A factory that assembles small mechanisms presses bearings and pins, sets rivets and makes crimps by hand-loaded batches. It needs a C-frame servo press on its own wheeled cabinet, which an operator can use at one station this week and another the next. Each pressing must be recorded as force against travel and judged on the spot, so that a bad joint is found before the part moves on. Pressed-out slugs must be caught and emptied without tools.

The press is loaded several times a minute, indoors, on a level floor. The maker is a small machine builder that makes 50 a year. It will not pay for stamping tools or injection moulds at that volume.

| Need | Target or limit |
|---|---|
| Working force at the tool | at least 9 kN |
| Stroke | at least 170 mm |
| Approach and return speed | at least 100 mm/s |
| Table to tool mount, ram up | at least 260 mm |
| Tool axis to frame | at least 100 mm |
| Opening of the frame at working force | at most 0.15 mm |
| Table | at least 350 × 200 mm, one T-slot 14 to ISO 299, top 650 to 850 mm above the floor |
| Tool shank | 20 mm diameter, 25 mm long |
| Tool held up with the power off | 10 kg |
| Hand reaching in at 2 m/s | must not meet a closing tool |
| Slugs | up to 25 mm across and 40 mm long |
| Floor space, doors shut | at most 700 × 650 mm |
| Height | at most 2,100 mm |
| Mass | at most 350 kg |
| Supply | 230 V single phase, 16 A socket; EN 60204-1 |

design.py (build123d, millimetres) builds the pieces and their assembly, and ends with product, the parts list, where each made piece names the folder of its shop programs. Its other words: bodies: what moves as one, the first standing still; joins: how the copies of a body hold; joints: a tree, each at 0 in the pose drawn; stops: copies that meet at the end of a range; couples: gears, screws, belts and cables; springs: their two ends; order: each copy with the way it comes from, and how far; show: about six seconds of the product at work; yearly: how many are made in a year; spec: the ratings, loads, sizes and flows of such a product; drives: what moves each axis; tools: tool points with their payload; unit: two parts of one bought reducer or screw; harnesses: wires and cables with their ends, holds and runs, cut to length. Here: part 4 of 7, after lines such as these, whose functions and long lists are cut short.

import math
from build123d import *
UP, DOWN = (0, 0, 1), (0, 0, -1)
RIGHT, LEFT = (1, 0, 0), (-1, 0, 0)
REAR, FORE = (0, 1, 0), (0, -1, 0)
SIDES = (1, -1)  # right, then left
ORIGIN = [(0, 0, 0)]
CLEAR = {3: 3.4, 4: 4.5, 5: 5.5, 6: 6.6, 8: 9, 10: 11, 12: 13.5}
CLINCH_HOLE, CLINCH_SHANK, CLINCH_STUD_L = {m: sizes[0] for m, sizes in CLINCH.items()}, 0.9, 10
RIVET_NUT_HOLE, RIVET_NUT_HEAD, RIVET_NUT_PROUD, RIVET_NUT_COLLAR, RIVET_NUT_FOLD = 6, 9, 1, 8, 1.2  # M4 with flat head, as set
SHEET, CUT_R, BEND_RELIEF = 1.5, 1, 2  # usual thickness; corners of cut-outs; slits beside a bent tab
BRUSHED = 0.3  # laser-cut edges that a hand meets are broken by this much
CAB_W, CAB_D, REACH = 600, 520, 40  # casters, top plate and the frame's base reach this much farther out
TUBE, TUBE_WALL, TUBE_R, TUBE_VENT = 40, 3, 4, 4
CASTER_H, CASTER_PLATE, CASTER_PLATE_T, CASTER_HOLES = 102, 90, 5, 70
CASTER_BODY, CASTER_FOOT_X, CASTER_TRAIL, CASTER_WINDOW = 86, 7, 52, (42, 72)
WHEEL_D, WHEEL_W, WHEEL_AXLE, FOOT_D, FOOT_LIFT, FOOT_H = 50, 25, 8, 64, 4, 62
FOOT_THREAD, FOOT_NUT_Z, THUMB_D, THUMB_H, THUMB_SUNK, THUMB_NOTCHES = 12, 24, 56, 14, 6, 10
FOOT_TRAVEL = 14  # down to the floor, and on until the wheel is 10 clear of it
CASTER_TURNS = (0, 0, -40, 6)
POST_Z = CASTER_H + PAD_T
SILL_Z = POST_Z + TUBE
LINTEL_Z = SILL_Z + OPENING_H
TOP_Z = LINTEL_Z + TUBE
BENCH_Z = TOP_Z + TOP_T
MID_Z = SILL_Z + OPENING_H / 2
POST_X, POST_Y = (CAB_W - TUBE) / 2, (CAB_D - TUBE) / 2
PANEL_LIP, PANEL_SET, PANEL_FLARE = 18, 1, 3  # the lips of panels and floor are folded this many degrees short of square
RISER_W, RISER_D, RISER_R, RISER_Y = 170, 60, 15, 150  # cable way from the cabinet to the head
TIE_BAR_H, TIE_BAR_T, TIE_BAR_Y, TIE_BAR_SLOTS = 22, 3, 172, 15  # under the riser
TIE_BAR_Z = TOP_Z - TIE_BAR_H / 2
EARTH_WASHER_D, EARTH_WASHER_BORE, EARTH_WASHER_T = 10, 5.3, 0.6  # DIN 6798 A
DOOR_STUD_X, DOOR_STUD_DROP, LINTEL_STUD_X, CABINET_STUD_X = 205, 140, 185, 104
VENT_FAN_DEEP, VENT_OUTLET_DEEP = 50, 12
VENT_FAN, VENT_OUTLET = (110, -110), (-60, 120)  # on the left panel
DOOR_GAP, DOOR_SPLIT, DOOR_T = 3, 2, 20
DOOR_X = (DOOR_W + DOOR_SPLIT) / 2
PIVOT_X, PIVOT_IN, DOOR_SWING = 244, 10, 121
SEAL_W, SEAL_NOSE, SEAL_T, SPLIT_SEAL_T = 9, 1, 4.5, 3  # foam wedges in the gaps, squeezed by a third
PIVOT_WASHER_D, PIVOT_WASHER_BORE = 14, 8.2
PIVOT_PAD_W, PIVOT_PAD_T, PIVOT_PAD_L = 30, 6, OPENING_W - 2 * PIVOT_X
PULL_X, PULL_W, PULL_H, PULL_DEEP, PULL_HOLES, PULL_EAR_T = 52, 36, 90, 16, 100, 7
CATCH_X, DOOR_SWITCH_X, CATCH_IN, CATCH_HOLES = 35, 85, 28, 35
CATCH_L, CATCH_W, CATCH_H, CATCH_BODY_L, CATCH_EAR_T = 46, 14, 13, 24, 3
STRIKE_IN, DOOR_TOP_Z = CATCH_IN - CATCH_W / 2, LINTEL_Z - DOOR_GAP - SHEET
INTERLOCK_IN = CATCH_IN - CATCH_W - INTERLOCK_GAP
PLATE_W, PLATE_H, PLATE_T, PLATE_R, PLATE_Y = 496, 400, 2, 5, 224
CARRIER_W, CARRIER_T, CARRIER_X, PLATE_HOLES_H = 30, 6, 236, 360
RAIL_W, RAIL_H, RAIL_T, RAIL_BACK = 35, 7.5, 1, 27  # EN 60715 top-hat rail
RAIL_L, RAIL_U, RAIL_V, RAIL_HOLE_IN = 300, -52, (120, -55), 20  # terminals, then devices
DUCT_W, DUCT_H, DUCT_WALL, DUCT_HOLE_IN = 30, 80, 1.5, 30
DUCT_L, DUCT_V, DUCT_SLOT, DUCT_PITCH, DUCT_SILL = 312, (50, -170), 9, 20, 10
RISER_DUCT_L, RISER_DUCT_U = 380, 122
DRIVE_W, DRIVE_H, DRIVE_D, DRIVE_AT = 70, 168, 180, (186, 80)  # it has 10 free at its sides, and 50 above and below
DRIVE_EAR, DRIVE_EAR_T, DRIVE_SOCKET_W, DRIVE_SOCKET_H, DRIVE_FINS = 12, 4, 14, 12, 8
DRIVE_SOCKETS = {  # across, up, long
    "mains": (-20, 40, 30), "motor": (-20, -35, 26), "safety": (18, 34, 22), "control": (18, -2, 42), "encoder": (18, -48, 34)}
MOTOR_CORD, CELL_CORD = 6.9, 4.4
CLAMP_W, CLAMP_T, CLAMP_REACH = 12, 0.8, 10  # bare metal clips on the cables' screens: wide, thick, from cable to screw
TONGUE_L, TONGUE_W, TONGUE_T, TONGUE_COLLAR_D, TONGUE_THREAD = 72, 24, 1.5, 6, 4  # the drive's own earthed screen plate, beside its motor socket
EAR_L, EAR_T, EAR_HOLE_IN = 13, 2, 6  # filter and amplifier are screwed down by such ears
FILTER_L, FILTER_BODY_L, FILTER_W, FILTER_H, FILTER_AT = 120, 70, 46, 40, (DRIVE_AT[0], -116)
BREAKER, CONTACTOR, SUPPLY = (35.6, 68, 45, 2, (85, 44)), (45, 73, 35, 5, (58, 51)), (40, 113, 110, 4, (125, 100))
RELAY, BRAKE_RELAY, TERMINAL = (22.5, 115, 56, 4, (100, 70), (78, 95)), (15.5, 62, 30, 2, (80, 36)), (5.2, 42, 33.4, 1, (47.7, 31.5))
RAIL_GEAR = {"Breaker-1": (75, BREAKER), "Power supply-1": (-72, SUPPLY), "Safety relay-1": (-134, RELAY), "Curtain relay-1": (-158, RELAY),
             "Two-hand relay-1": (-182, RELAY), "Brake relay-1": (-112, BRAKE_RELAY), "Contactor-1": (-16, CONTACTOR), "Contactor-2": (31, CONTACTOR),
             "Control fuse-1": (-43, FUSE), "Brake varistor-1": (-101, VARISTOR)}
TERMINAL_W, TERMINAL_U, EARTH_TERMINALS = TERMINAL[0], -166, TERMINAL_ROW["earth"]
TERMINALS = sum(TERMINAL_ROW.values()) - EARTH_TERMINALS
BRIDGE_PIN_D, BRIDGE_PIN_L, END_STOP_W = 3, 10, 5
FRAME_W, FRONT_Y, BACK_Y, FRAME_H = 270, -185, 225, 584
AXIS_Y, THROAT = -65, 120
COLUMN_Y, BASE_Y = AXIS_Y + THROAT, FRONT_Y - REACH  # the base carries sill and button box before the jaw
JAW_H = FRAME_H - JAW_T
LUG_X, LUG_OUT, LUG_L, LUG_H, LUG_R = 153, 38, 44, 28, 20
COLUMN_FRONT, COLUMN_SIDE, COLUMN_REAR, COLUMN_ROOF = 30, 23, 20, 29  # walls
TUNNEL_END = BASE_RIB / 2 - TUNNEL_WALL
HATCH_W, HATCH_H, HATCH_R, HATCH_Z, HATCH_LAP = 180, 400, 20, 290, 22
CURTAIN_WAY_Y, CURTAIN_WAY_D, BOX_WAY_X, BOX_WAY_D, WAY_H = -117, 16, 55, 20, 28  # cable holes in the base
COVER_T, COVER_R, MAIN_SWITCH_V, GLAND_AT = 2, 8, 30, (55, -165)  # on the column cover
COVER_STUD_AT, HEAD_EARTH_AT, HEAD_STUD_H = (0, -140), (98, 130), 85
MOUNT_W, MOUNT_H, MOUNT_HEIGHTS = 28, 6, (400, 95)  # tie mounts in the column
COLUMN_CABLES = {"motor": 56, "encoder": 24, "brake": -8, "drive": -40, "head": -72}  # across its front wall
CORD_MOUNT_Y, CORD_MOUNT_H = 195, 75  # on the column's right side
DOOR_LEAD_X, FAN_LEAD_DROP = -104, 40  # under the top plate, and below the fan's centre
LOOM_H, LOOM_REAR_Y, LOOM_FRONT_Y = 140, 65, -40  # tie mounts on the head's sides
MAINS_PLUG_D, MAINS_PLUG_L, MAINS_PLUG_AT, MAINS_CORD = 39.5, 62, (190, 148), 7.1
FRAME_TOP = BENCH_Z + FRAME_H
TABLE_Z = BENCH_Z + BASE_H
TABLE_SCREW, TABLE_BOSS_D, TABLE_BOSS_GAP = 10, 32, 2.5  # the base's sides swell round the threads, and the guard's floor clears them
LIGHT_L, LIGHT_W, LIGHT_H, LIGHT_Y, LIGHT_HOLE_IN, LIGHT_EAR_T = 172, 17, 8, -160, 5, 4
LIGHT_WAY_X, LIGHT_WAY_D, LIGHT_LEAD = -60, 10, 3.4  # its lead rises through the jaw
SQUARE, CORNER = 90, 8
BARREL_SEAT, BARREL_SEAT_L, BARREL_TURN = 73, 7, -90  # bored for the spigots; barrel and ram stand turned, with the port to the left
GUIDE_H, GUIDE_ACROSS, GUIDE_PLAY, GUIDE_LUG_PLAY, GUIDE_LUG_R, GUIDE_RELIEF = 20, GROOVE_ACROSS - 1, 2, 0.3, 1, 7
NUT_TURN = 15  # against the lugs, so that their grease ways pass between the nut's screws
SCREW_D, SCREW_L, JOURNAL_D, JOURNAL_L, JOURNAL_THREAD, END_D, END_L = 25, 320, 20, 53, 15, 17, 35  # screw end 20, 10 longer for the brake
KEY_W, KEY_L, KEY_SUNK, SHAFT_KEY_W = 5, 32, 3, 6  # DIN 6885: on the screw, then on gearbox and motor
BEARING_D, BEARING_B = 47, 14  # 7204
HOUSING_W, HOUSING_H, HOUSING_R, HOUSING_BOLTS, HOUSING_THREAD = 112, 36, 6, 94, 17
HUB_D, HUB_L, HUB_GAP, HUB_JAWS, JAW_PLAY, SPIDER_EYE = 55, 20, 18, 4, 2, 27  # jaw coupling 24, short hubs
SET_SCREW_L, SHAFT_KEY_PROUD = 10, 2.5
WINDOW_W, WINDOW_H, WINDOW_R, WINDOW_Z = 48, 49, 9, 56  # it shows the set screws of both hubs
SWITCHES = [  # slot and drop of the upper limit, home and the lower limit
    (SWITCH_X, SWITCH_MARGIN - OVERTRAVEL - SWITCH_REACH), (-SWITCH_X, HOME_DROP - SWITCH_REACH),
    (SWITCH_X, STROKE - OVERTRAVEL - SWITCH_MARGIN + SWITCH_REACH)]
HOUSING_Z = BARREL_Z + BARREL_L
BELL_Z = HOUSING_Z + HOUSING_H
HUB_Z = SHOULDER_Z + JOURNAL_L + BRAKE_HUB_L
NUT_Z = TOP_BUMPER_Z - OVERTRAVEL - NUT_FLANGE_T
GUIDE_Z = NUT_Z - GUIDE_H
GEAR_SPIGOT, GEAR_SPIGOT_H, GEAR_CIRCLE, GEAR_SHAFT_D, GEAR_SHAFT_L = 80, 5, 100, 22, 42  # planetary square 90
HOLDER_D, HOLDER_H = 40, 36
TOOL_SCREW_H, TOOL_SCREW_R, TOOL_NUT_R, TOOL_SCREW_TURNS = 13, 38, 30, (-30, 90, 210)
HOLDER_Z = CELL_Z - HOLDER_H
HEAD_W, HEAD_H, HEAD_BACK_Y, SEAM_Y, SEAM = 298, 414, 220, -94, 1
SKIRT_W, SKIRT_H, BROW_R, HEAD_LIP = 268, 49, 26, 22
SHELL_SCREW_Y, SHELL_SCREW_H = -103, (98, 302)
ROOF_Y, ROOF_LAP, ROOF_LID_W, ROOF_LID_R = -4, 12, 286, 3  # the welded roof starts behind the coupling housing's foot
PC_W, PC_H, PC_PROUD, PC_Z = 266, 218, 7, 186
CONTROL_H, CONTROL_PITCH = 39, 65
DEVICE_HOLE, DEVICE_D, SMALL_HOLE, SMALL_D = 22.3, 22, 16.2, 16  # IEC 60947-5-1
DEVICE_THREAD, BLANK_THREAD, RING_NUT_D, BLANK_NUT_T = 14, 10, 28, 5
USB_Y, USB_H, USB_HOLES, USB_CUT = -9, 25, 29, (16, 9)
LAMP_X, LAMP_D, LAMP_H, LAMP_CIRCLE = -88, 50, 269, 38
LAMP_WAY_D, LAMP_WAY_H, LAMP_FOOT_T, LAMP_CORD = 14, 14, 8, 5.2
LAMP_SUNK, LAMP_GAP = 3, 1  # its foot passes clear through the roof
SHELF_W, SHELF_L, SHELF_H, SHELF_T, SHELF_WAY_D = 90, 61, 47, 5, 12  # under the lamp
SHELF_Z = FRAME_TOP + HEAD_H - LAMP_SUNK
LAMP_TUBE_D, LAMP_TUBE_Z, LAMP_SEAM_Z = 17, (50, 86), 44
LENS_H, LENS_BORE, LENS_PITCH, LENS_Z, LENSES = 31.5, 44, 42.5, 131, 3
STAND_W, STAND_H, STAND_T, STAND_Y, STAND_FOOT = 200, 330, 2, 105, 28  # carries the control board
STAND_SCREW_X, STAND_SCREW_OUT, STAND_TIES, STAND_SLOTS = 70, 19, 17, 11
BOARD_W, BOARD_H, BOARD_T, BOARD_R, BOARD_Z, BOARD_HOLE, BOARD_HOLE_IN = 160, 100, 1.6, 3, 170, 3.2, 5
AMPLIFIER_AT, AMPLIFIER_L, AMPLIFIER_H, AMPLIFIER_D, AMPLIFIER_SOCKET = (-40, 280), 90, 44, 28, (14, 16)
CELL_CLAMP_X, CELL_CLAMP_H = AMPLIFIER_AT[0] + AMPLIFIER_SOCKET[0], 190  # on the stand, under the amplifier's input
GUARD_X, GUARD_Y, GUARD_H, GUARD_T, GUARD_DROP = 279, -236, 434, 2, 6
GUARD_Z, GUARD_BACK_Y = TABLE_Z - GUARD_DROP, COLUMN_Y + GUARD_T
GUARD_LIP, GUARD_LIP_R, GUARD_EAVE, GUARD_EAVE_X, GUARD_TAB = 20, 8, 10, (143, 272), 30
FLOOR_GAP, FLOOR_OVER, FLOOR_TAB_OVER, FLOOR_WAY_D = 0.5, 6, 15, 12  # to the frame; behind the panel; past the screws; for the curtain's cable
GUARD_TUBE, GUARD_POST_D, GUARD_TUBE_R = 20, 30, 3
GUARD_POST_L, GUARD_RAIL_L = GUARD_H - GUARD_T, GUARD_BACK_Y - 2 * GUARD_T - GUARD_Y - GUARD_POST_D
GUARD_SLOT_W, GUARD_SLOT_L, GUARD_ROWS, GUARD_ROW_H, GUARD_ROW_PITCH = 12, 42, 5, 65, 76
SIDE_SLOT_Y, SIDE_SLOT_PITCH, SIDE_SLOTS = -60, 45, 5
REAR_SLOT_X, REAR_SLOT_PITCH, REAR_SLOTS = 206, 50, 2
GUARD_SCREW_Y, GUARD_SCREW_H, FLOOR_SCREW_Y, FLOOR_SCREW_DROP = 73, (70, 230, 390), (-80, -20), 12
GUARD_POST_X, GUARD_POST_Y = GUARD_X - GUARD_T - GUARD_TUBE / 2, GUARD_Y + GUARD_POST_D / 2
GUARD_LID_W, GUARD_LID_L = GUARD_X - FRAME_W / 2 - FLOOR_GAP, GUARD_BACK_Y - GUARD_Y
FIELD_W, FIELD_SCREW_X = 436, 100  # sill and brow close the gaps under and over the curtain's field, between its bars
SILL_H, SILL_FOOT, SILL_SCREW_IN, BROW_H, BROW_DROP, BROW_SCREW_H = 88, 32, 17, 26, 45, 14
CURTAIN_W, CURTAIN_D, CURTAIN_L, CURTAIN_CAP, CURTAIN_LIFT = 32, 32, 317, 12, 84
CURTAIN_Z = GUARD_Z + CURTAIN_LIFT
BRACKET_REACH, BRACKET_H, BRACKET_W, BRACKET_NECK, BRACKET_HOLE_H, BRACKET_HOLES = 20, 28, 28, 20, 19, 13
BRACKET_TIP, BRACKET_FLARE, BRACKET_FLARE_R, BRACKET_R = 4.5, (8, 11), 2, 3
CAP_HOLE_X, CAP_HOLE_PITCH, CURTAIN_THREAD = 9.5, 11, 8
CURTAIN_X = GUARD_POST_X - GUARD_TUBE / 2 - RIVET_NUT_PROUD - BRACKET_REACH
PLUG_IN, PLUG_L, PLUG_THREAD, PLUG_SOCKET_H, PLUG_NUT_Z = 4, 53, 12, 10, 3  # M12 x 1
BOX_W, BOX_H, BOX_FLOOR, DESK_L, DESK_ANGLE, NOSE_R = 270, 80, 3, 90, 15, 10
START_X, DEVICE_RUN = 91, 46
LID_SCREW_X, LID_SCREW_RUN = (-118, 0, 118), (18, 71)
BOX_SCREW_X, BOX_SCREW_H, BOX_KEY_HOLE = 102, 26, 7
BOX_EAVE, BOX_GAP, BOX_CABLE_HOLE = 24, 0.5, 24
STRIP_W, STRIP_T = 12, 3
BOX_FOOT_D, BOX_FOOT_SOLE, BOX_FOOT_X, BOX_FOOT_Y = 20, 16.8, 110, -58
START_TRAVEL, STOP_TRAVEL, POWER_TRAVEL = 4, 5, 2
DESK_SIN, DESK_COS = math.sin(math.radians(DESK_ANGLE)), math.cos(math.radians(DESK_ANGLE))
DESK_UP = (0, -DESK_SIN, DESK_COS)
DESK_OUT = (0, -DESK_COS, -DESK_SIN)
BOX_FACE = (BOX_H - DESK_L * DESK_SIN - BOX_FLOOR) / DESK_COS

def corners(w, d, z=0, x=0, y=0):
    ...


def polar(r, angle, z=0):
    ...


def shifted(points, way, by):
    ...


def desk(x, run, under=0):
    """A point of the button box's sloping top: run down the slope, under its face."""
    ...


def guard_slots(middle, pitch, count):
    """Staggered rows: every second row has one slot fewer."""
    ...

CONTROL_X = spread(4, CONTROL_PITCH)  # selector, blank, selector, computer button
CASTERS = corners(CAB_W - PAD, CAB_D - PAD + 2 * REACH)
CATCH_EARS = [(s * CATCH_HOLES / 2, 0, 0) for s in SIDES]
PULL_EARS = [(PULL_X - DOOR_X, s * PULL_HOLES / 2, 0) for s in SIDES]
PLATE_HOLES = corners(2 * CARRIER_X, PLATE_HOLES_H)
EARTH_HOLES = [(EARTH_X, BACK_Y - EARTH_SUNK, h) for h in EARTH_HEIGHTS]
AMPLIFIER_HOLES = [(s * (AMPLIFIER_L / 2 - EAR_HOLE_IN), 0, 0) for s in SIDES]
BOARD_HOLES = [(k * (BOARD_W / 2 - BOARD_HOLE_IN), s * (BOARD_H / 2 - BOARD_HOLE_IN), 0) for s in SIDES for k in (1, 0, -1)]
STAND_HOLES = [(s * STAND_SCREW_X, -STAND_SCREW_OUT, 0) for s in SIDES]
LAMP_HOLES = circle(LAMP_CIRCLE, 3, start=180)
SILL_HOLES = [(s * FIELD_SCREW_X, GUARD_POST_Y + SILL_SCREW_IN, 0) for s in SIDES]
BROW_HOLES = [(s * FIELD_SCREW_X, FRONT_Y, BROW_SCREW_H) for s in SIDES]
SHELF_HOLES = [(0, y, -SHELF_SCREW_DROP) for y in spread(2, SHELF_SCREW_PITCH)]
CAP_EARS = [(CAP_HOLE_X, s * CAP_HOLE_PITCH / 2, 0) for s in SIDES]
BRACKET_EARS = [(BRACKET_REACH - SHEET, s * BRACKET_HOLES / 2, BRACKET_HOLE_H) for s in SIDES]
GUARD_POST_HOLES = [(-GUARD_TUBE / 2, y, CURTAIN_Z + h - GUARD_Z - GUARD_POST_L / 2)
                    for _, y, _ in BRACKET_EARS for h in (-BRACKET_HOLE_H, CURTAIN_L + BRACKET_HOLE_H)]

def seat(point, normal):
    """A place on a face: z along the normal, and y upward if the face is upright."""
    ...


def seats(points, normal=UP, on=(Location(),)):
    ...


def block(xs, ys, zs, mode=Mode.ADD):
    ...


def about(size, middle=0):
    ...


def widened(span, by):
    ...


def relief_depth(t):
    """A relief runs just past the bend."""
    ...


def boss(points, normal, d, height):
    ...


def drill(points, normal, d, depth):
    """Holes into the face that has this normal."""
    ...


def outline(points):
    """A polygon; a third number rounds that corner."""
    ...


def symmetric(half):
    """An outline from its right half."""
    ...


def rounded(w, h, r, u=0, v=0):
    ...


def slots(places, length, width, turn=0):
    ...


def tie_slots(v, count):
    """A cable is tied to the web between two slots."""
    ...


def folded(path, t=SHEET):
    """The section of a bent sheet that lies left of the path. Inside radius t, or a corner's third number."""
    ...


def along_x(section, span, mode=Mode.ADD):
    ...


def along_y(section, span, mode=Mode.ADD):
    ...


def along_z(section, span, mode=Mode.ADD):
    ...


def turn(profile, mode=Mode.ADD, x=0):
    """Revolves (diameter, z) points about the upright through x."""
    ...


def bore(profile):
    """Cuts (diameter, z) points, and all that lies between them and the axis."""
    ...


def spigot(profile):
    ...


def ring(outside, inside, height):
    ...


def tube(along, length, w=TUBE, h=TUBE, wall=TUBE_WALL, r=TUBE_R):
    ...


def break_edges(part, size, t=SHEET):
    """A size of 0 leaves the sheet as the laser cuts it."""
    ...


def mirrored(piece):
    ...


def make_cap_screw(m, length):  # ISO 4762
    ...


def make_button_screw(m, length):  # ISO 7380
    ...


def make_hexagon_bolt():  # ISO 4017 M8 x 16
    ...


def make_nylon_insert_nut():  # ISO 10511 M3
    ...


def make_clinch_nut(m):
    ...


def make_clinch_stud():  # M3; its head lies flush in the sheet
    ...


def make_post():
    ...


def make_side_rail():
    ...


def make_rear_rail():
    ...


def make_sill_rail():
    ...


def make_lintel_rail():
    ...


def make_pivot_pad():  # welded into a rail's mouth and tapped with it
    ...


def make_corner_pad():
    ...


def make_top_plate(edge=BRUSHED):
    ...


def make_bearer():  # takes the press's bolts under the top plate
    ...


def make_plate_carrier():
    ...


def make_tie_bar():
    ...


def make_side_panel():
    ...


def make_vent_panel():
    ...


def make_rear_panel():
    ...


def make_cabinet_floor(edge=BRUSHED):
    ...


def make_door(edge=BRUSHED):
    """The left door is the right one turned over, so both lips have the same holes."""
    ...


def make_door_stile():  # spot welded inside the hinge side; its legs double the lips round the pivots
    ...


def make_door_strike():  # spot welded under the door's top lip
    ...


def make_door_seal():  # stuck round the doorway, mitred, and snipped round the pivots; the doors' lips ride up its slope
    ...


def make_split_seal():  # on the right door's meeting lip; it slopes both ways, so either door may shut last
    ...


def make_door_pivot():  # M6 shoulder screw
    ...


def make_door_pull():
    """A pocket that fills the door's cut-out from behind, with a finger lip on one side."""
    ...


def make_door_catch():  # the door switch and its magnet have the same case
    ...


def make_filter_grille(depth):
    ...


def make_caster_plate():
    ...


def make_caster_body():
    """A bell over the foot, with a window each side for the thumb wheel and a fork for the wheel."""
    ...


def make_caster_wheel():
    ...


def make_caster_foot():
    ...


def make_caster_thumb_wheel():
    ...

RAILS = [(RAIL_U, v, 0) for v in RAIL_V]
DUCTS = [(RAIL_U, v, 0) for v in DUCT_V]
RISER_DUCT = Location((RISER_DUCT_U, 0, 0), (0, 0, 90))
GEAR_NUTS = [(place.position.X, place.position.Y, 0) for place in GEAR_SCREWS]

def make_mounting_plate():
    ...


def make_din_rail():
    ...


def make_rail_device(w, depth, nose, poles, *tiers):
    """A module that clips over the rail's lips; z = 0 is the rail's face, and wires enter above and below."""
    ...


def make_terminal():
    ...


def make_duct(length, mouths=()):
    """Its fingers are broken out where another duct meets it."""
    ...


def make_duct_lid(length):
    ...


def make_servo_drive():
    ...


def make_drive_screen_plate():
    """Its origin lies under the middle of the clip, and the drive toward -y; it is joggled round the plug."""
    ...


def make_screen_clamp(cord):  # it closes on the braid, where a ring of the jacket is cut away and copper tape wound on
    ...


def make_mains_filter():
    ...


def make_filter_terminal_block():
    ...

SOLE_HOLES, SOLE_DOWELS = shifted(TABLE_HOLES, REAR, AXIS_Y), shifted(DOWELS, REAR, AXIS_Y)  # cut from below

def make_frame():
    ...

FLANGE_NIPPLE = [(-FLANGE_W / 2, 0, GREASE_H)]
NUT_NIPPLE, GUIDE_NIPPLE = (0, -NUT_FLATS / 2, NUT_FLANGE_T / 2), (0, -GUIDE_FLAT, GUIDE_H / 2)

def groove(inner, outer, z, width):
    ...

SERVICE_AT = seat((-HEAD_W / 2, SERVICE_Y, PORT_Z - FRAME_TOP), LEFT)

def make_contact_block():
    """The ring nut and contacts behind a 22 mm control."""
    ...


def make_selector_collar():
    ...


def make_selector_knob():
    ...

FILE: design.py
def make_board_stand():
    with BuildPart() as part:
        along_x(folded([(-STAND_FOOT, 0), (0, 0), (0, STAND_H), (-STAND_FOOT, STAND_H)], STAND_T), about(STAND_W))
        drill(STAND_HOLES, DOWN, CLEAR[5], STAND_T)
        drill([(x, 0, BOARD_Z + v) for x, v, _ in BOARD_HOLES], REAR, CLINCH_HOLE[3], STAND_T)
        drill([(AMPLIFIER_AT[0] + x, 0, AMPLIFIER_AT[1]) for x, _, _ in AMPLIFIER_HOLES], REAR, CLINCH_HOLE[4], STAND_T)
        drill([(CELL_CLAMP_X + CLAMP_REACH, 0, CELL_CLAMP_H)], REAR, CLINCH_HOLE[4], STAND_T)
        along_z(tie_slots(-STAND_TIES, STAND_SLOTS), (STAND_H - STAND_T, STAND_H), Mode.SUBTRACT)
    return part.part


def make_control_board():
    with BuildPart() as part:
        along_z(rounded(BOARD_W, BOARD_H, BOARD_R), (0, BOARD_T))
        drill(BOARD_HOLES, DOWN, BOARD_HOLE, BOARD_T)
    return part.part


def make_cell_amplifier():
    with BuildPart() as part:
        block(about(AMPLIFIER_L), about(24), (0, EAR_T))
        along_z(rounded(AMPLIFIER_L - 2 * EAR_L, AMPLIFIER_H, 3), (0, AMPLIFIER_D))
        drill(AMPLIFIER_HOLES, DOWN, CLEAR[4], EAR_T)
    return part.part


def make_lamp_shelf():  # carries the lamp, so that a knock on it spares the roof's sheet
    lamp = (LAMP_X + HOUSING_W / 2, 0, 0)
    with BuildPart() as part:
        along_y(folded([(0, -SHELF_H), (0, 0), (-SHELF_L, 0)], SHELF_T), about(SHELF_W))
        drill(SHELF_HOLES, RIGHT, CLEAR[6], SHELF_T)
        drill([lamp], UP, SHELF_WAY_D, SHELF_T)
        drill(shifted(LAMP_HOLES, lamp, 1), UP, 4, SHELF_T)
    return part.part


def make_lamp_foot():
    """A folding foot: flange, knuckle and socket."""
    with BuildPart() as part:
        turn([(0, -LAMP_SUNK), (LAMP_D, -LAMP_SUNK), (LAMP_D, LAMP_FOOT_T, 2), (22, LAMP_FOOT_T), (21, 63, 1), (0, 63)])
        bore([(LAMP_TUBE_D, z) for z in LAMP_TUBE_Z])
        groove(LAMP_TUBE_D + 2, LAMP_D, LAMP_SEAM_Z, SEAM)  # where the socket turns on the knuckle
        boss([(-10, 0, 29)], RIGHT, 27, 20)
        drill(shifted(LAMP_HOLES, DOWN, LAMP_SUNK), DOWN, CLEAR[4], LAMP_SUNK + LAMP_FOOT_T)
        drill([(0, 0, -LAMP_SUNK)], DOWN, LAMP_WAY_D, LAMP_SUNK + LAMP_WAY_H)  # its lead comes out here
    return part.part


def make_lamp_body():
    """Base, collars and cap on one core; heights are from the roof."""
    with BuildPart() as part:
        spigot([(20, 76), (22, 89), (LAMP_D, 99, 8), (LAMP_D, LAMP_H, 3)])
        bore([(LAMP_TUBE_D, z) for z in LAMP_TUBE_Z])
        for k in range(LENSES):
            groove(LENS_BORE, LAMP_D, LENS_Z + k * LENS_PITCH + LENS_H / 2, LENS_H)
        with Locations((0, 0, 115)):
            with PolarLocations(LAMP_D / 2, 3, -44, 21):
                Box(3, 1.5, 12, mode=Mode.SUBTRACT)  # buzzer slits
    return part.part


# ================================================================ guard; its sheets have their origin level with the floor's top
def make_right_guard_panel(edge=BRUSHED):
    tab, back = FRAME_W / 2 + GUARD_T, (COLUMN_Y, GUARD_BACK_Y)
    with BuildPart() as part:
        along_z(folded([(GUARD_X, GUARD_Y), (GUARD_X, GUARD_BACK_Y), (tab, GUARD_BACK_Y), (tab, COLUMN_Y + GUARD_TAB)], GUARD_T), (0, GUARD_H))
        block(widened(GUARD_EAVE_X, BEND_RELIEF), back, (GUARD_H - relief_depth(GUARD_T), GUARD_H), Mode.SUBTRACT)
        along_x(folded([(GUARD_BACK_Y + GUARD_EAVE, GUARD_H), (COLUMN_Y, GUARD_H), (COLUMN_Y, GUARD_H - GUARD_EAVE)], GUARD_T), GUARD_EAVE_X)
        along_x(slots(guard_slots(SIDE_SLOT_Y, SIDE_SLOT_PITCH, SIDE_SLOTS), GUARD_SLOT_L, GUARD_SLOT_W, 90),
                (GUARD_X - GUARD_T, GUARD_X), Mode.SUBTRACT)
        along_y(slots(guard_slots(REAR_SLOT_X, REAR_SLOT_PITCH, REAR_SLOTS), GUARD_SLOT_L, GUARD_SLOT_W, 90),
                back, Mode.SUBTRACT)
        break_edges(part, edge, GUARD_T)
        drill([(tab, GUARD_SCREW_Y, h) for h in GUARD_SCREW_H], RIGHT, CLEAR[5], GUARD_T)
    return part.part


def make_left_guard_panel(edge=BRUSHED):
    return mirrored(make_right_guard_panel(edge))


def make_right_guard_floor(edge=BRUSHED):
    inner, tab = FRAME_W / 2, widened(FLOOR_SCREW_Y, FLOOR_TAB_OVER)
    with BuildPart() as part:
        along_x(folded([(GUARD_BACK_Y + FLOOR_OVER, 0), (GUARD_Y, 0), (GUARD_Y, -GUARD_LIP)], GUARD_T), (inner + FLOOR_GAP, GUARD_X))
        fillet(part.edges().filter_by(Axis.Y).group_by(Axis.Z)[0].sort_by(Axis.X)[-1], GUARD_LIP_R)
        block((inner, inner + relief_depth(GUARD_T)), widened(tab, BEND_RELIEF), (-GUARD_T, 0), Mode.SUBTRACT)
        along_y(folded([(inner + GUARD_LIP, 0), (inner, 0), (inner, -GUARD_LIP)], GUARD_T), tab)
        break_edges(part, edge, GUARD_T)
        drill([(inner, y, -FLOOR_SCREW_DROP) for y in FLOOR_SCREW_Y], LEFT, CLEAR[5], GUARD_T)
        drill([(CURTAIN_X - PLUG_IN, GUARD_POST_Y, 0)], UP, FLOOR_WAY_D, GUARD_T)
        drill([p for p in SOLE_HOLES if p[0] > 0], UP, TABLE_BOSS_D + 2 * TABLE_BOSS_GAP, GUARD_T)
    return part.part


def make_left_guard_floor(edge=BRUSHED):
    return mirrored(make_right_guard_floor(edge))


def make_guard_lid(edge=BRUSHED):  # welded on the guard, and closes it up to the jaw
    with BuildPart() as part:
        along_z(rounded(GUARD_LID_W, GUARD_LID_L, GUARD_TUBE_R), (0, GUARD_T))
        break_edges(part, edge, GUARD_T)
    return part.part


def make_guard_sill(edge=BRUSHED):  # stands on the frame's base, under the beams
    front = GUARD_POST_Y - GUARD_T / 2
    with BuildPart() as part:
        along_x(folded([(front, SILL_H), (front, 0), (front + SILL_FOOT, 0)], GUARD_T), about(FRAME_W))
        block(about(FIELD_W), (front, front + GUARD_T), (relief_depth(GUARD_T), SILL_H))
        break_edges(part, edge, GUARD_T)
        drill(SILL_HOLES, DOWN, CLEAR[5], GUARD_T)
    return part.part


def make_guard_brow(edge=BRUSHED):  # hangs from the jaw's front, over the beams; its origin is level with the lids' top
    front, back = GUARD_POST_Y - GUARD_T / 2, FRONT_Y - GUARD_T
    with BuildPart() as part:
        along_x(folded([(back, BROW_H), (back, 0), (front, 0), (front, -BROW_DROP)], GUARD_T), about(FRAME_W))
        block(about(FIELD_W), (front, front + GUARD_T), (-BROW_DROP, -relief_depth(GUARD_T)))
        break_edges(part, edge, GUARD_T)
        drill(BROW_HOLES, REAR, CLEAR[5], GUARD_T)
    return part.part


def make_guard_post():
    with BuildPart() as part:
        tube(along_z, GUARD_POST_L, GUARD_TUBE, GUARD_POST_D, GUARD_T, GUARD_TUBE_R)
        drill(GUARD_POST_HOLES, LEFT, RIVET_NUT_HOLE, GUARD_T)
    return part.part


def make_post_cap():
    with BuildPart() as part:
        along_z(rounded(GUARD_TUBE, GUARD_POST_D, GUARD_TUBE_R), (-GUARD_T, 0))
    return part.part


def make_guard_rail():
    with BuildPart() as part:
        tube(along_y, GUARD_RAIL_L, GUARD_TUBE, GUARD_TUBE, GUARD_T, GUARD_TUBE_R)
    return part.part


def make_curtain_bracket():
    """Its origin is the middle of the curtain's end face."""
    a, b = BRACKET_NECK / 2, BRACKET_W / 2
    with BuildPart() as part:
        along_y(folded([(BRACKET_TIP, 0), (BRACKET_REACH, 0), (BRACKET_REACH, BRACKET_H)]), about(BRACKET_W))
        half = [(a, 0), (a, BRACKET_FLARE[0]), (b, BRACKET_FLARE[1], BRACKET_FLARE_R), (b, BRACKET_H, BRACKET_R)]
        along_x(symmetric(half), (0, BRACKET_REACH), Mode.INTERSECT)
        drill(CAP_EARS, DOWN, CLEAR[3], SHEET)
        drill(BRACKET_EARS, LEFT, CLEAR[4], SHEET)
    return part.part


def window_section():
    face = -CURTAIN_W / 2
    return outline([(face, -10), (face + 3, -12), (face + 3, 12), (face, 10)])


def make_curtain_bar():
    with BuildPart() as part:
        along_z(rounded(CURTAIN_W, CURTAIN_D, 3), about(CURTAIN_L - 2 * CURTAIN_CAP))
        along_z(window_section(), about(CURTAIN_L), Mode.SUBTRACT)
    return part.part


def make_curtain_window():
    with BuildPart() as part:
        along_z(window_section(), about(CURTAIN_L - 2 * CURTAIN_CAP))
    return part.part


def make_curtain_cap(socket):
    with BuildPart() as part:
        along_z(rounded(CURTAIN_W + 0.6, CURTAIN_D + 0.6, 3), (-CURTAIN_CAP, 0))
        drill(CAP_EARS, UP, 3, CURTAIN_THREAD)
        boss([(-PLUG_IN, 0, 0)], UP, *((PLUG_THREAD, PLUG_SOCKET_H) if socket else (8, 3)))
    return part.part


def make_curtain_plug():  # M12
    with BuildPart() as part:
        spigot([(11.8, PLUG_SOCKET_H), (11.8, 12), (9.8, 12), (9.8, 15), (14.5, 15, 1), (14, 30), (12, 42), (9, 43), (8, PLUG_L)])
    return part.part


def make_curtain_plug_nut():
    with BuildPart() as part:
        turn([(PLUG_THREAD, PLUG_NUT_Z), (15, PLUG_NUT_Z), (15, 13), (14, 14), (10, 14), (10, 12), (PLUG_THREAD, 12)])
    return part.part


# ================================================================ button box
def box_front(z):
    """y of the lid's inner front face at this height."""
    _, y, high = desk(0, DESK_L - SHEET)
    return y + (high - z) * DESK_SIN / DESK_COS


def make_box_tray():
    eave = (0, BOX_H - SHEET / DESK_COS)
    with BuildPart() as part:
        along_x(folded([(box_front(BOX_FLOOR) + BOX_GAP, BOX_FLOOR), (0, BOX_FLOOR), eave, desk(0, BOX_EAVE, SHEET)[1:]]),
                about(BOX_W - 2 * SHEET))
        drill([desk(x, LID_SCREW_RUN[0], SHEET) for x in LID_SCREW_X], DESK_UP, CLINCH_HOLE[3], SHEET)
        drill([(s * BOX_SCREW_X, 0, BOX_SCREW_H) for s in SIDES], REAR, CLEAR[6], SHEET)
        drill([(s * BOX_WAY_X, 0, WAY_H) for s in SIDES], REAR, BOX_CABLE_HOLE, SHEET)
    return part.part


def make_box_cheek():
    with BuildPart() as part:
        along_x(outline([(box_front(BOX_FLOOR), BOX_FLOOR), (0, BOX_FLOOR), (0, BOX_H - SHEET / DESK_COS),
                         (*desk(0, DESK_L - SHEET, SHEET)[1:], NOSE_R - SHEET)]), about(SHEET))
    return part.part


def make_box_strip():  # takes the lid's front screws
    with BuildPart() as part:
        block(about(BOX_W - 2 * SHEET), about(STRIP_W), (-STRIP_T, 0))
        drill([(x, 0, 0) for x in LID_SCREW_X], UP, 3, STRIP_T)
    return part.part


def make_box_lid(edge=BRUSHED):
    under = (desk(0, DESK_L)[2] - BOX_SCREW_H) / DESK_COS
    with BuildPart() as part:
        along_x(folded([desk(0, BOX_GAP)[1:], (*desk(0, DESK_L)[1:], NOSE_R - SHEET), desk(0, DESK_L, BOX_FACE)[1:]]), about(BOX_W))
        break_edges(part, edge)
        drill([desk(x, DEVICE_RUN) for x in (-START_X, 0, START_X)], DESK_UP, DEVICE_HOLE, 2 * SHEET)
        drill([desk(x, run) for x in LID_SCREW_X for run in LID_SCREW_RUN], DESK_UP, CLEAR[3], 2 * SHEET)
        drill([desk(s * BOX_SCREW_X, DESK_L, under) for s in SIDES], DESK_OUT, BOX_KEY_HOLE, 2 * SHEET)  # a key reaches the box's screws
    return part.part


def make_box_foot():  # a blow on the stop button goes through two of these into the bench
    with BuildPart() as part:
        spigot([(BOX_FOOT_SOLE, -BOX_FLOOR), (BOX_FOOT_D, 0)])
    return part.part


def make_start_collar():
    with BuildPart() as part:
        boss(ORIGIN, DOWN, DEVICE_D, DEVICE_THREAD)
        turn([(0, 0), (28, 0), (28, 3), (30, 3), (30, 12, 1.5), (24.2, 12), (24.2, 1), (0, 1)])
    return part.part


def make_start_button():
    with BuildPart() as part:
        turn([(0, 1 + START_TRAVEL), (24, 1 + START_TRAVEL), (24, 13, 1), (0, 13)])
    return part.part


def make_stop_collar():
    with BuildPart() as part:
        boss(ORIGIN, DOWN, DEVICE_D, DEVICE_THREAD)
        turn([(0, 0), (29.5, 0), (29.5, 10, 1), (26.2, 10), (26.2, 2), (0, 2)])
    return part.part


def make_stop_button():
    with BuildPart() as part:
        turn([(0, 2 + STOP_TRAVEL), (26, 2 + STOP_TRAVEL), (26, 15), (28, 15), (28, 23), (40, 23, 1), (40, 32, 3), (20, 35, 20), (0, 35)])
    return part.part


# ================================================================ places
def on_axis(z):
    return Pos(0, AXIS_Y, z)


def in_barrel(z):
    return on_axis(z) * Rot(0, 0, BARREL_TURN)


ON_BENCH, ON_FRAME = Pos(0, 0, BENCH_Z), Pos(0, 0, FRAME_TOP)
ON_GUARD, ON_BOX = Pos(0, 0, GUARD_Z), Pos(0, BASE_Y, BENCH_Z)
ON_SILL, ON_BROW = Pos(0, 0, TABLE_Z), Pos(0, 0, GUARD_Z + GUARD_H + GUARD_T)
ON_CASTERS = [Location(p, (0, 0, angle)) for p, angle in zip(CASTERS, CASTER_TURNS)]
ON_WHEELS = seats([(-CASTER_TRAIL, 0, WHEEL_D / 2)], REAR, ON_CASTERS)
ON_FEET = seats([(CASTER_FOOT_X, 0, FOOT_LIFT)], UP, ON_CASTERS)
ON_DOORS = [seat((s * DOOR_X, -CAB_D / 2, MID_Z), FORE) * Rot(0, 0, 90 - 90 * s) for s in SIDES]
ON_PIVOTS = [seat((s * PIVOT_X, PIVOT_IN - CAB_D / 2, z), way) for s in SIDES for z, way in ((SILL_Z, UP), (LINTEL_Z, DOWN))]
ON_PIVOT_PADS = [Pos(s * PIVOT_X, TUBE_R - CAB_D / 2, z) for z in (SILL_Z - TUBE_WALL - PIVOT_PAD_T, LINTEL_Z + TUBE_WALL) for s in SIDES]
ON_CATCHES, ON_DOOR_SWITCHES = ([Location((s * x, CATCH_IN - CAB_D / 2, LINTEL_Z), (0, 180, 0)) for s in SIDES] for x in (CATCH_X, DOOR_SWITCH_X))
ON_INTERLOCKS = seats([(s * DOOR_SWITCH_X, INTERLOCK_IN - CAB_D / 2, DOOR_TOP_Z) for s in SIDES], DOWN)
ON_VENTS = seat((PANEL_SET - CAB_W / 2, 0, MID_Z), LEFT)
ON_PLATE = seat((0, PLATE_Y, MID_Z), FORE)
ON_TERMINAL_RAIL, ON_DEVICE_RAIL = (ON_PLATE * Pos(0, v, RAIL_H) for v in RAIL_V)
ON_TERMINALS = [ON_TERMINAL_RAIL * Pos(TERMINAL_U + k * TERMINAL_W, 0) for k in range(TERMINALS + EARTH_TERMINALS)]
ON_DEVICES = {name: ON_DEVICE_RAIL * Pos(u, 0) for name, (u, _) in RAIL_GEAR.items()}
ON_END_STOPS = [place * Pos(s * (w + END_STOP_W) / 2, 0) for place, s, w in (
    (ON_TERMINALS[0], -1, TERMINAL_W), (ON_TERMINALS[-1], 1, TERMINAL_W),
    (ON_DEVICES["Two-hand relay-1"], -1, RELAY[0]), (ON_DEVICES["Breaker-1"], 1, BREAKER[0]))]
ON_DRIVE, ON_FILTER = (ON_PLATE * Pos(*at) for at in (DRIVE_AT, FILTER_AT))
ON_MOTOR_CLAMP = ON_DRIVE * Pos(*DRIVE_SOCKETS["motor"][:2]) * Plane(
    (CLAMP_T + MOTOR_CORD / 2, 0, DRIVE_D - DRIVE_SOCKET_H + TONGUE_L - CLAMP_W / 2), x_dir=FORE, z_dir=LEFT).location
ON_EARTHS = seats(shifted(EARTH_HOLES, REAR, EARTH_WASHER_T), REAR, [ON_BENCH]) + [ON_FRAME * Pos(*HEAD_EARTH_AT, EARTH_WASHER_T)]
ON_CURTAIN_BUSHES = [ON_BENCH * seat((s * FRAME_W / 2, CURTAIN_WAY_Y, WAY_H), (s, 0, 0)) for s in SIDES]
ON_DRAWER = Pos(TUNNEL_END, AXIS_Y, BENCH_Z)
ON_MAINS_PLUG = seat((*MAINS_PLUG_AT, BENCH_Z + MAINS_PLUG_D / 2), FORE)
ON_COVER = seat((0, BACK_Y + COVER_T, BENCH_Z + HATCH_Z), REAR)
ON_MAIN_SWITCH, ON_GLAND = ON_COVER * Pos(0, MAIN_SWITCH_V), ON_COVER * Pos(*GLAND_AT)
ON_LIGHT, ON_LIGHT_BUSH = seat((0, LIGHT_Y, BENCH_Z + JAW_H), DOWN), Pos(LIGHT_WAY_X, LIGHT_Y, FRAME_TOP)
ON_WINDOW = seat((SQUARE / 2, AXIS_Y, BELL_Z + WINDOW_Z), RIGHT)
ON_SWITCHES = seats([(x, SQUARE / 2, GUIDE_H / 2 - drop) for x, drop in SWITCHES], REAR, [in_barrel(GUIDE_Z)])
ON_NUT = in_barrel(NUT_Z) * Rot(0, 0, NUT_TURN)
ON_NIPPLES = [on_axis(FRAME_TOP) * seat(FLANGE_NIPPLE[0], LEFT), ON_NUT * seat(NUT_NIPPLE, FORE), in_barrel(GUIDE_Z) * seat(GUIDE_NIPPLE, FORE)]
ON_UPPER_HUB = seat((0, AXIS_Y, HUB_Z + 2 * HUB_L + HUB_GAP), DOWN)
ON_HUB_SCREWS = [hub * seat((key_top + SET_SCREW_L, 0, HUB_L / 2), RIGHT) for hub, key_top in (
    (on_axis(HUB_Z), END_D / 2 - KEY_SUNK + KEY_W), (ON_UPPER_HUB, GEAR_SHAFT_D / 2 + SHAFT_KEY_PROUD))]
ON_BEARINGS = [seat((0, AXIS_Y, HOUSING_Z), UP), seat((0, AXIS_Y, HOUSING_Z + 2 * BEARING_B), DOWN)]
ON_TOOL_SCREWS = [on_axis(HOLDER_Z) * seat(polar(HOLDER_D / 2, a, TOOL_SCREW_H), polar(1, a)) for a in TOOL_SCREW_TURNS]
ON_PC = seat((0, FRONT_Y, FRAME_TOP + PC_Z), FORE)
ON_CONTROLS = seats([(x, FRONT_Y, FRAME_TOP + CONTROL_H) for x in CONTROL_X], FORE)
ON_SELECTORS, ON_BLANK, ON_POWER = ON_CONTROLS[::2], ON_CONTROLS[1], ON_CONTROLS[3]
ON_USB = seat((SKIRT_W / 2, USB_Y, FRAME_TOP + USB_H), RIGHT)
ON_SERVICE = ON_FRAME * SERVICE_AT * Pos(0, 0, SHEET)
ON_BACK = seat((0, HEAD_BACK_Y, FRAME_TOP), REAR)
ON_STAND = Pos(0, STAND_Y, FRAME_TOP)
ON_BOARD = ON_STAND * seat((0, 0, BOARD_Z), REAR)
ON_AMPLIFIER = ON_STAND * seat((AMPLIFIER_AT[0], -STAND_T, AMPLIFIER_AT[1]), FORE)
ON_CELL_CLAMP = ON_STAND * seat((CELL_CLAMP_X, -STAND_T, CELL_CLAMP_H), FORE)
ON_LAMP, ON_SHELF = Pos(LAMP_X, AXIS_Y, FRAME_TOP + HEAD_H), Pos(-HOUSING_W / 2, AXIS_Y, SHELF_Z)
ON_LAMP_BUSH = seat((LAMP_X, AXIS_Y, SHELF_Z - SHELF_T), DOWN)
ON_SHELL_SCREWS = [seat((s * HEAD_W / 2, SHELL_SCREW_Y, FRAME_TOP + h), (s, 0, 0)) for s in SIDES for h in SHELL_SCREW_H]
ON_CURTAINS = [Location((s * CURTAIN_X, GUARD_POST_Y, CURTAIN_Z + CURTAIN_L / 2), (0, 0, 90 - 90 * s)) for s in SIDES]
ON_CURTAIN_TOPS = seats([(0, 0, CURTAIN_L / 2)], UP, ON_CURTAINS)
ON_CURTAIN_FEET = seats([(0, 0, -CURTAIN_L / 2)], DOWN, ON_CURTAINS)
ON_BRACKETS = [place for pair in zip(ON_CURTAIN_TOPS, ON_CURTAIN_FEET) for place in pair]
ON_PLUGS = seats([(-PLUG_IN, 0, 0)], UP, ON_CURTAIN_FEET)
ON_STARTS = seats([desk(s * START_X, DEVICE_RUN) for s in SIDES], DESK_UP, [ON_BOX])
ON_STOP = ON_BOX * seat(desk(0, DEVICE_RUN), DESK_UP)
BEHIND_SHEET = seat((0, 0, -SHEET), DOWN)
STUDS = {  # what each is welded to, and where
    "cabinet": ("Rear rail-2", seat((CABINET_STUD_X, POST_Y - TUBE / 2, TOP_Z - TUBE / 2), FORE)),
    "right lintel": ("Lintel rail-1", seat((LINTEL_STUD_X, TUBE / 2 - POST_Y, TOP_Z - TUBE / 2), REAR)),
    "left lintel": ("Lintel rail-1", seat((-LINTEL_STUD_X, TUBE / 2 - POST_Y, TOP_Z - TUBE / 2), REAR)),
    "right door": ("Door-1", seat((DOOR_STUD_X, SHEET - CAB_D / 2, LINTEL_Z - DOOR_STUD_DROP), REAR)),
    "left door": ("Door-2", seat((-DOOR_STUD_X, SHEET - CAB_D / 2, LINTEL_Z - DOOR_STUD_DROP), REAR)),
    "cover": ("Column cover-1", ON_COVER * seat((*COVER_STUD_AT, -COVER_T), DOWN)),
    "head": ("Right head side-1", ON_FRAME * seat((HEAD_W / 2 - SHEET, HEAD_EARTH_AT[1], HEAD_STUD_H), LEFT))}
ON_STUDS = [place for _, place in STUDS.values()]
LEVEL = Rot(0, 0, 90)

MOUNTS = {  # what each is stuck to, and where; its cable lies along y
    **{f"{name} {level}": ("Frame-1", ON_BENCH * seat((x, COLUMN_Y + COLUMN_FRONT, h), REAR))
       for name, x in COLUMN_CABLES.items() for level, h in zip(("high", "low"), MOUNT_HEIGHTS)},
    **{f"feeder {level}": ("Frame-1", ON_BENCH * seat((FRAME_W / 2 - COLUMN_SIDE, RISER_Y + 10, h), LEFT)) for level, h in (("high", 240), ("low", 110))},
    **{f"drive {socket}": ("Servo drive-1", ON_DRIVE * seat((DRIVE_SOCKETS[socket][0], DRIVE_H / 2 - DRIVE_EAR, DRIVE_D / 2), REAR))
       for socket in ("mains", "safety")},
    "cord": ("Frame-1", ON_BENCH * seat((FRAME_W / 2, CORD_MOUNT_Y, CORD_MOUNT_H), RIGHT) * LEVEL),
    "doors": ("Lintel rail-1", seat((0, TUBE / 2 - POST_Y, TOP_Z - TUBE / 2), REAR) * LEVEL),
    "doors front": ("Top plate-1", seat((DOOR_LEAD_X, -100, TOP_Z), DOWN)),
    "doors rear": ("Top plate-1", seat((DOOR_LEAD_X, 45, TOP_Z), DOWN)),
    "fan rear": ("Vent panel-1", ON_VENTS * seat((-170, VENT_FAN[1] - FAN_LEAD_DROP, -SHEET), DOWN) * LEVEL),
    "fan front": ("Vent panel-1", ON_VENTS * seat((-30, VENT_FAN[1] - FAN_LEAD_DROP, -SHEET), DOWN) * LEVEL),
    "loom rear": ("Left head side-1", ON_FRAME * seat((SHEET - HEAD_W / 2, LOOM_REAR_Y, LOOM_H), RIGHT) * LEVEL),
    "loom front": ("Left head side-1", ON_FRAME * seat((SHEET - HEAD_W / 2, LOOM_FRONT_Y, LOOM_H), RIGHT) * LEVEL),
    "usb": ("Right head side-1", ON_FRAME * seat((HEAD_W / 2 - SHEET, -45, 85), LEFT)),
    "lamp": ("Head roof-1", ON_FRAME * seat((LAMP_X, ROOF_Y + MOUNT_W / 2 + 2, HEAD_H - SHEET), DOWN)),
    "switches": ("Right head side-1", ON_FRAME * seat((HEAD_W / 2 - SHEET, LOOM_REAR_Y, BOARD_Z), LEFT) * LEVEL)}


def each(places, piece):
    return [place * piece for place in places]


if __name__ == "__main__":
    m3x6, m4x8, m5x10 = make_button_screw(3, 6), make_button_screw(4, 8), make_button_screw(5, 10)
    m3x8, m4x16, m3_clinch, m4_clinch = make_button_screw(3, 8), make_button_screw(4, 16), make_clinch_nut(3), make_clinch_nut(4)
    m3x10, m6x16, m8x45 = make_cap_screw(3, 10), make_cap_screw(6, 16), make_cap_screw(8, 45)
    catch, contacts, lens = make_door_catch(), make_contact_block(), ring(LAMP_D, LENS_BORE, LENS_H)
    relay, terminal, collar, knob = make_rail_device(*RELAY), make_terminal(), make_selector_collar(), make_selector_knob()
    filter_fan, outlet_filter = make_filter_grille(VENT_FAN_DEEP), make_filter_grille(VENT_OUTLET_DEEP)
    rail_heights = (POST_Z + TUBE / 2, TOP_Z - TUBE / 2)
    assembly = Compound(children=[
        ON_BENCH * make_frame(),  # Frame-1
        *each([Location(p, (0, 0, 90 * math.copysign(1, p[1]))) for p in corners(2 * POST_X, 2 * POST_Y, MID_Z)], make_post()),  # Post
        *each([Location((s * POST_X, 0, z), (0, 0, 90 - 90 * s)) for s in SIDES for z in rail_heights], make_side_rail()),  # Side rail
        *each([Pos(0, POST_Y, z) for z in rail_heights], make_rear_rail()),  # Rear rail
        Pos(0, -POST_Y, rail_heights[0]) * make_sill_rail(),  # Sill rail-1
        Pos(0, -POST_Y, rail_heights[1]) * make_lintel_rail(),  # Lintel rail-1
        *each(ON_PIVOT_PADS, make_pivot_pad()),  # Pivot pad
        *each(seats(shifted(CASTERS, UP, CASTER_H)), make_corner_pad()),  # Corner pad
        Pos(0, 0, TOP_Z) * make_top_plate(),  # Top plate-1
        *each([Pos(s * LUG_X, 0, TOP_Z) for s in SIDES], make_bearer()),  # Bearer
        *each([Pos(s * CARRIER_X, PLATE_Y + PLATE_T, MID_Z) for s in SIDES], make_plate_carrier()),  # Plate carrier
        Pos(0, TIE_BAR_Y, TIE_BAR_Z) * make_tie_bar(),  # Tie bar-1
        seat((CAB_W / 2 - PANEL_SET, 0, MID_Z), RIGHT) * make_side_panel(),  # Side panel-1
        ON_VENTS * make_vent_panel(),  # Vent panel-1
        seat((0, CAB_D / 2 - PANEL_SET, MID_Z), REAR) * make_rear_panel(),  # Rear panel-1
        Pos(0, 0, SILL_Z) * make_cabinet_floor(),  # Cabinet floor-1
        *each(seats(CASTERS), make_caster_plate()),  # Caster plate
        *each(ON_CASTERS, make_caster_body()),  # Caster body
        *each(ON_WHEELS, make_caster_wheel()),  # Caster wheel
        *each(ON_FEET, make_caster_foot()),  # Caster foot
        *each(seats([(0, 0, CASTER_WINDOW[0] - THUMB_SUNK + FOOT_TRAVEL - FOOT_LIFT)], UP, ON_FEET), make_caster_thumb_wheel()),  # Caster thumb wheel
        *each(seats(corners(CASTER_HOLES, CASTER_HOLES, CASTER_H - CASTER_PLATE_T), DOWN, seats(CASTERS)), make_hexagon_bolt()),  # Caster bolt
        *each(ON_DOORS, make_door()),  # Door
        *each(ON_DOORS, make_door_stile()),  # Door stile
        *each([Pos(s * CATCH_X, STRIKE_IN - CAB_D / 2, DOOR_TOP_Z) for s in SIDES], make_door_strike()),  # Door strike
        seat((0, -CAB_D / 2, MID_Z), FORE) * make_door_seal(),  # Door seal-1
        seat((DOOR_SPLIT / 2, DOOR_T - (CAB_D + SEAL_W) / 2, MID_Z), LEFT) * make_split_seal(),  # Split seal-1
        *each(ON_INTERLOCKS, catch),  # Interlock magnet
        *each(seats(shifted(CATCH_EARS, DOWN, SHEET), UP, ON_INTERLOCKS), make_clinch_stud()),  # Interlock stud
        *each(seats(shifted(CATCH_EARS, UP, CATCH_EAR_T), UP, ON_INTERLOCKS), make_nylon_insert_nut()),  # Interlock nut
        *each(seats([(PULL_X - DOOR_X, 0, 0)], UP, ON_DOORS), make_door_pull()),  # Door pull
        *each(seats(PULL_EARS, UP, ON_DOORS), m3x8),  # Pull screw
        *each(ON_PIVOTS, make_door_pivot()),  # Door pivot
        *each(ON_PIVOTS[::2], ring(PIVOT_WASHER_D, PIVOT_WASHER_BORE, DOOR_GAP)),  # Pivot washer
        *each(ON_CATCHES, catch),  # Door catch
        *each(ON_DOOR_SWITCHES, catch),  # Door switch
        *each(seats(shifted(CATCH_EARS, UP, CATCH_EAR_T), UP, ON_CATCHES + ON_DOOR_SWITCHES), m3x6),  # Catch screw
        ON_VENTS * Pos(*VENT_FAN) * filter_fan,  # Filter fan-1
        ON_VENTS * Pos(*VENT_OUTLET) * outlet_filter,  # Outlet filter-1

        ON_PLATE * make_mounting_plate(),  # Mounting plate-1
        *each(seats(PLATE_HOLES, UP, [ON_PLATE]), make_cap_screw(6, 10)),  # Plate screw
        *each(seats(shifted(GEAR_NUTS, DOWN, PLATE_T), DOWN, [ON_PLATE]), m4_clinch),  # Switchgear nut
        *each(seats(RAILS, UP, [ON_PLATE]), make_din_rail()),  # DIN rail
        *each(seats(DUCTS, UP, [ON_PLATE]), make_duct(DUCT_L)),  # Duct
        *each(seats(shifted(DUCTS, UP, DUCT_H), UP, [ON_PLATE]), make_duct_lid(DUCT_L)),  # Duct lid
        ON_PLATE * RISER_DUCT * make_duct(RISER_DUCT_L, DUCT_V),  # Riser duct-1
        ON_PLATE * RISER_DUCT * Pos(0, 0, DUCT_H) * make_duct_lid(RISER_DUCT_L),  # Riser duct lid-1
        ON_DRIVE * make_servo_drive(),  # Servo drive-1
        ON_MOTOR_CLAMP * make_drive_screen_plate(),  # Drive screen plate-1
        ON_MOTOR_CLAMP * make_screen_clamp(MOTOR_CORD),  # Motor screen clamp-1
        ON_CELL_CLAMP * make_screen_clamp(CELL_CORD),  # Cell screen clamp-1
        *each(seats([(CLAMP_REACH, 0, 2 * CLAMP_T)], UP, [ON_MOTOR_CLAMP, ON_CELL_CLAMP]), m4x8),  # Screen clamp screw
        ON_CELL_CLAMP * seat((CLAMP_REACH, 0, -STAND_T), DOWN) * m4_clinch,  # Screen clamp nut-1
        ON_FILTER * make_mains_filter(),  # Mains filter-1
        ON_FILTER * make_filter_terminal_block(),  # Filter terminal block-1
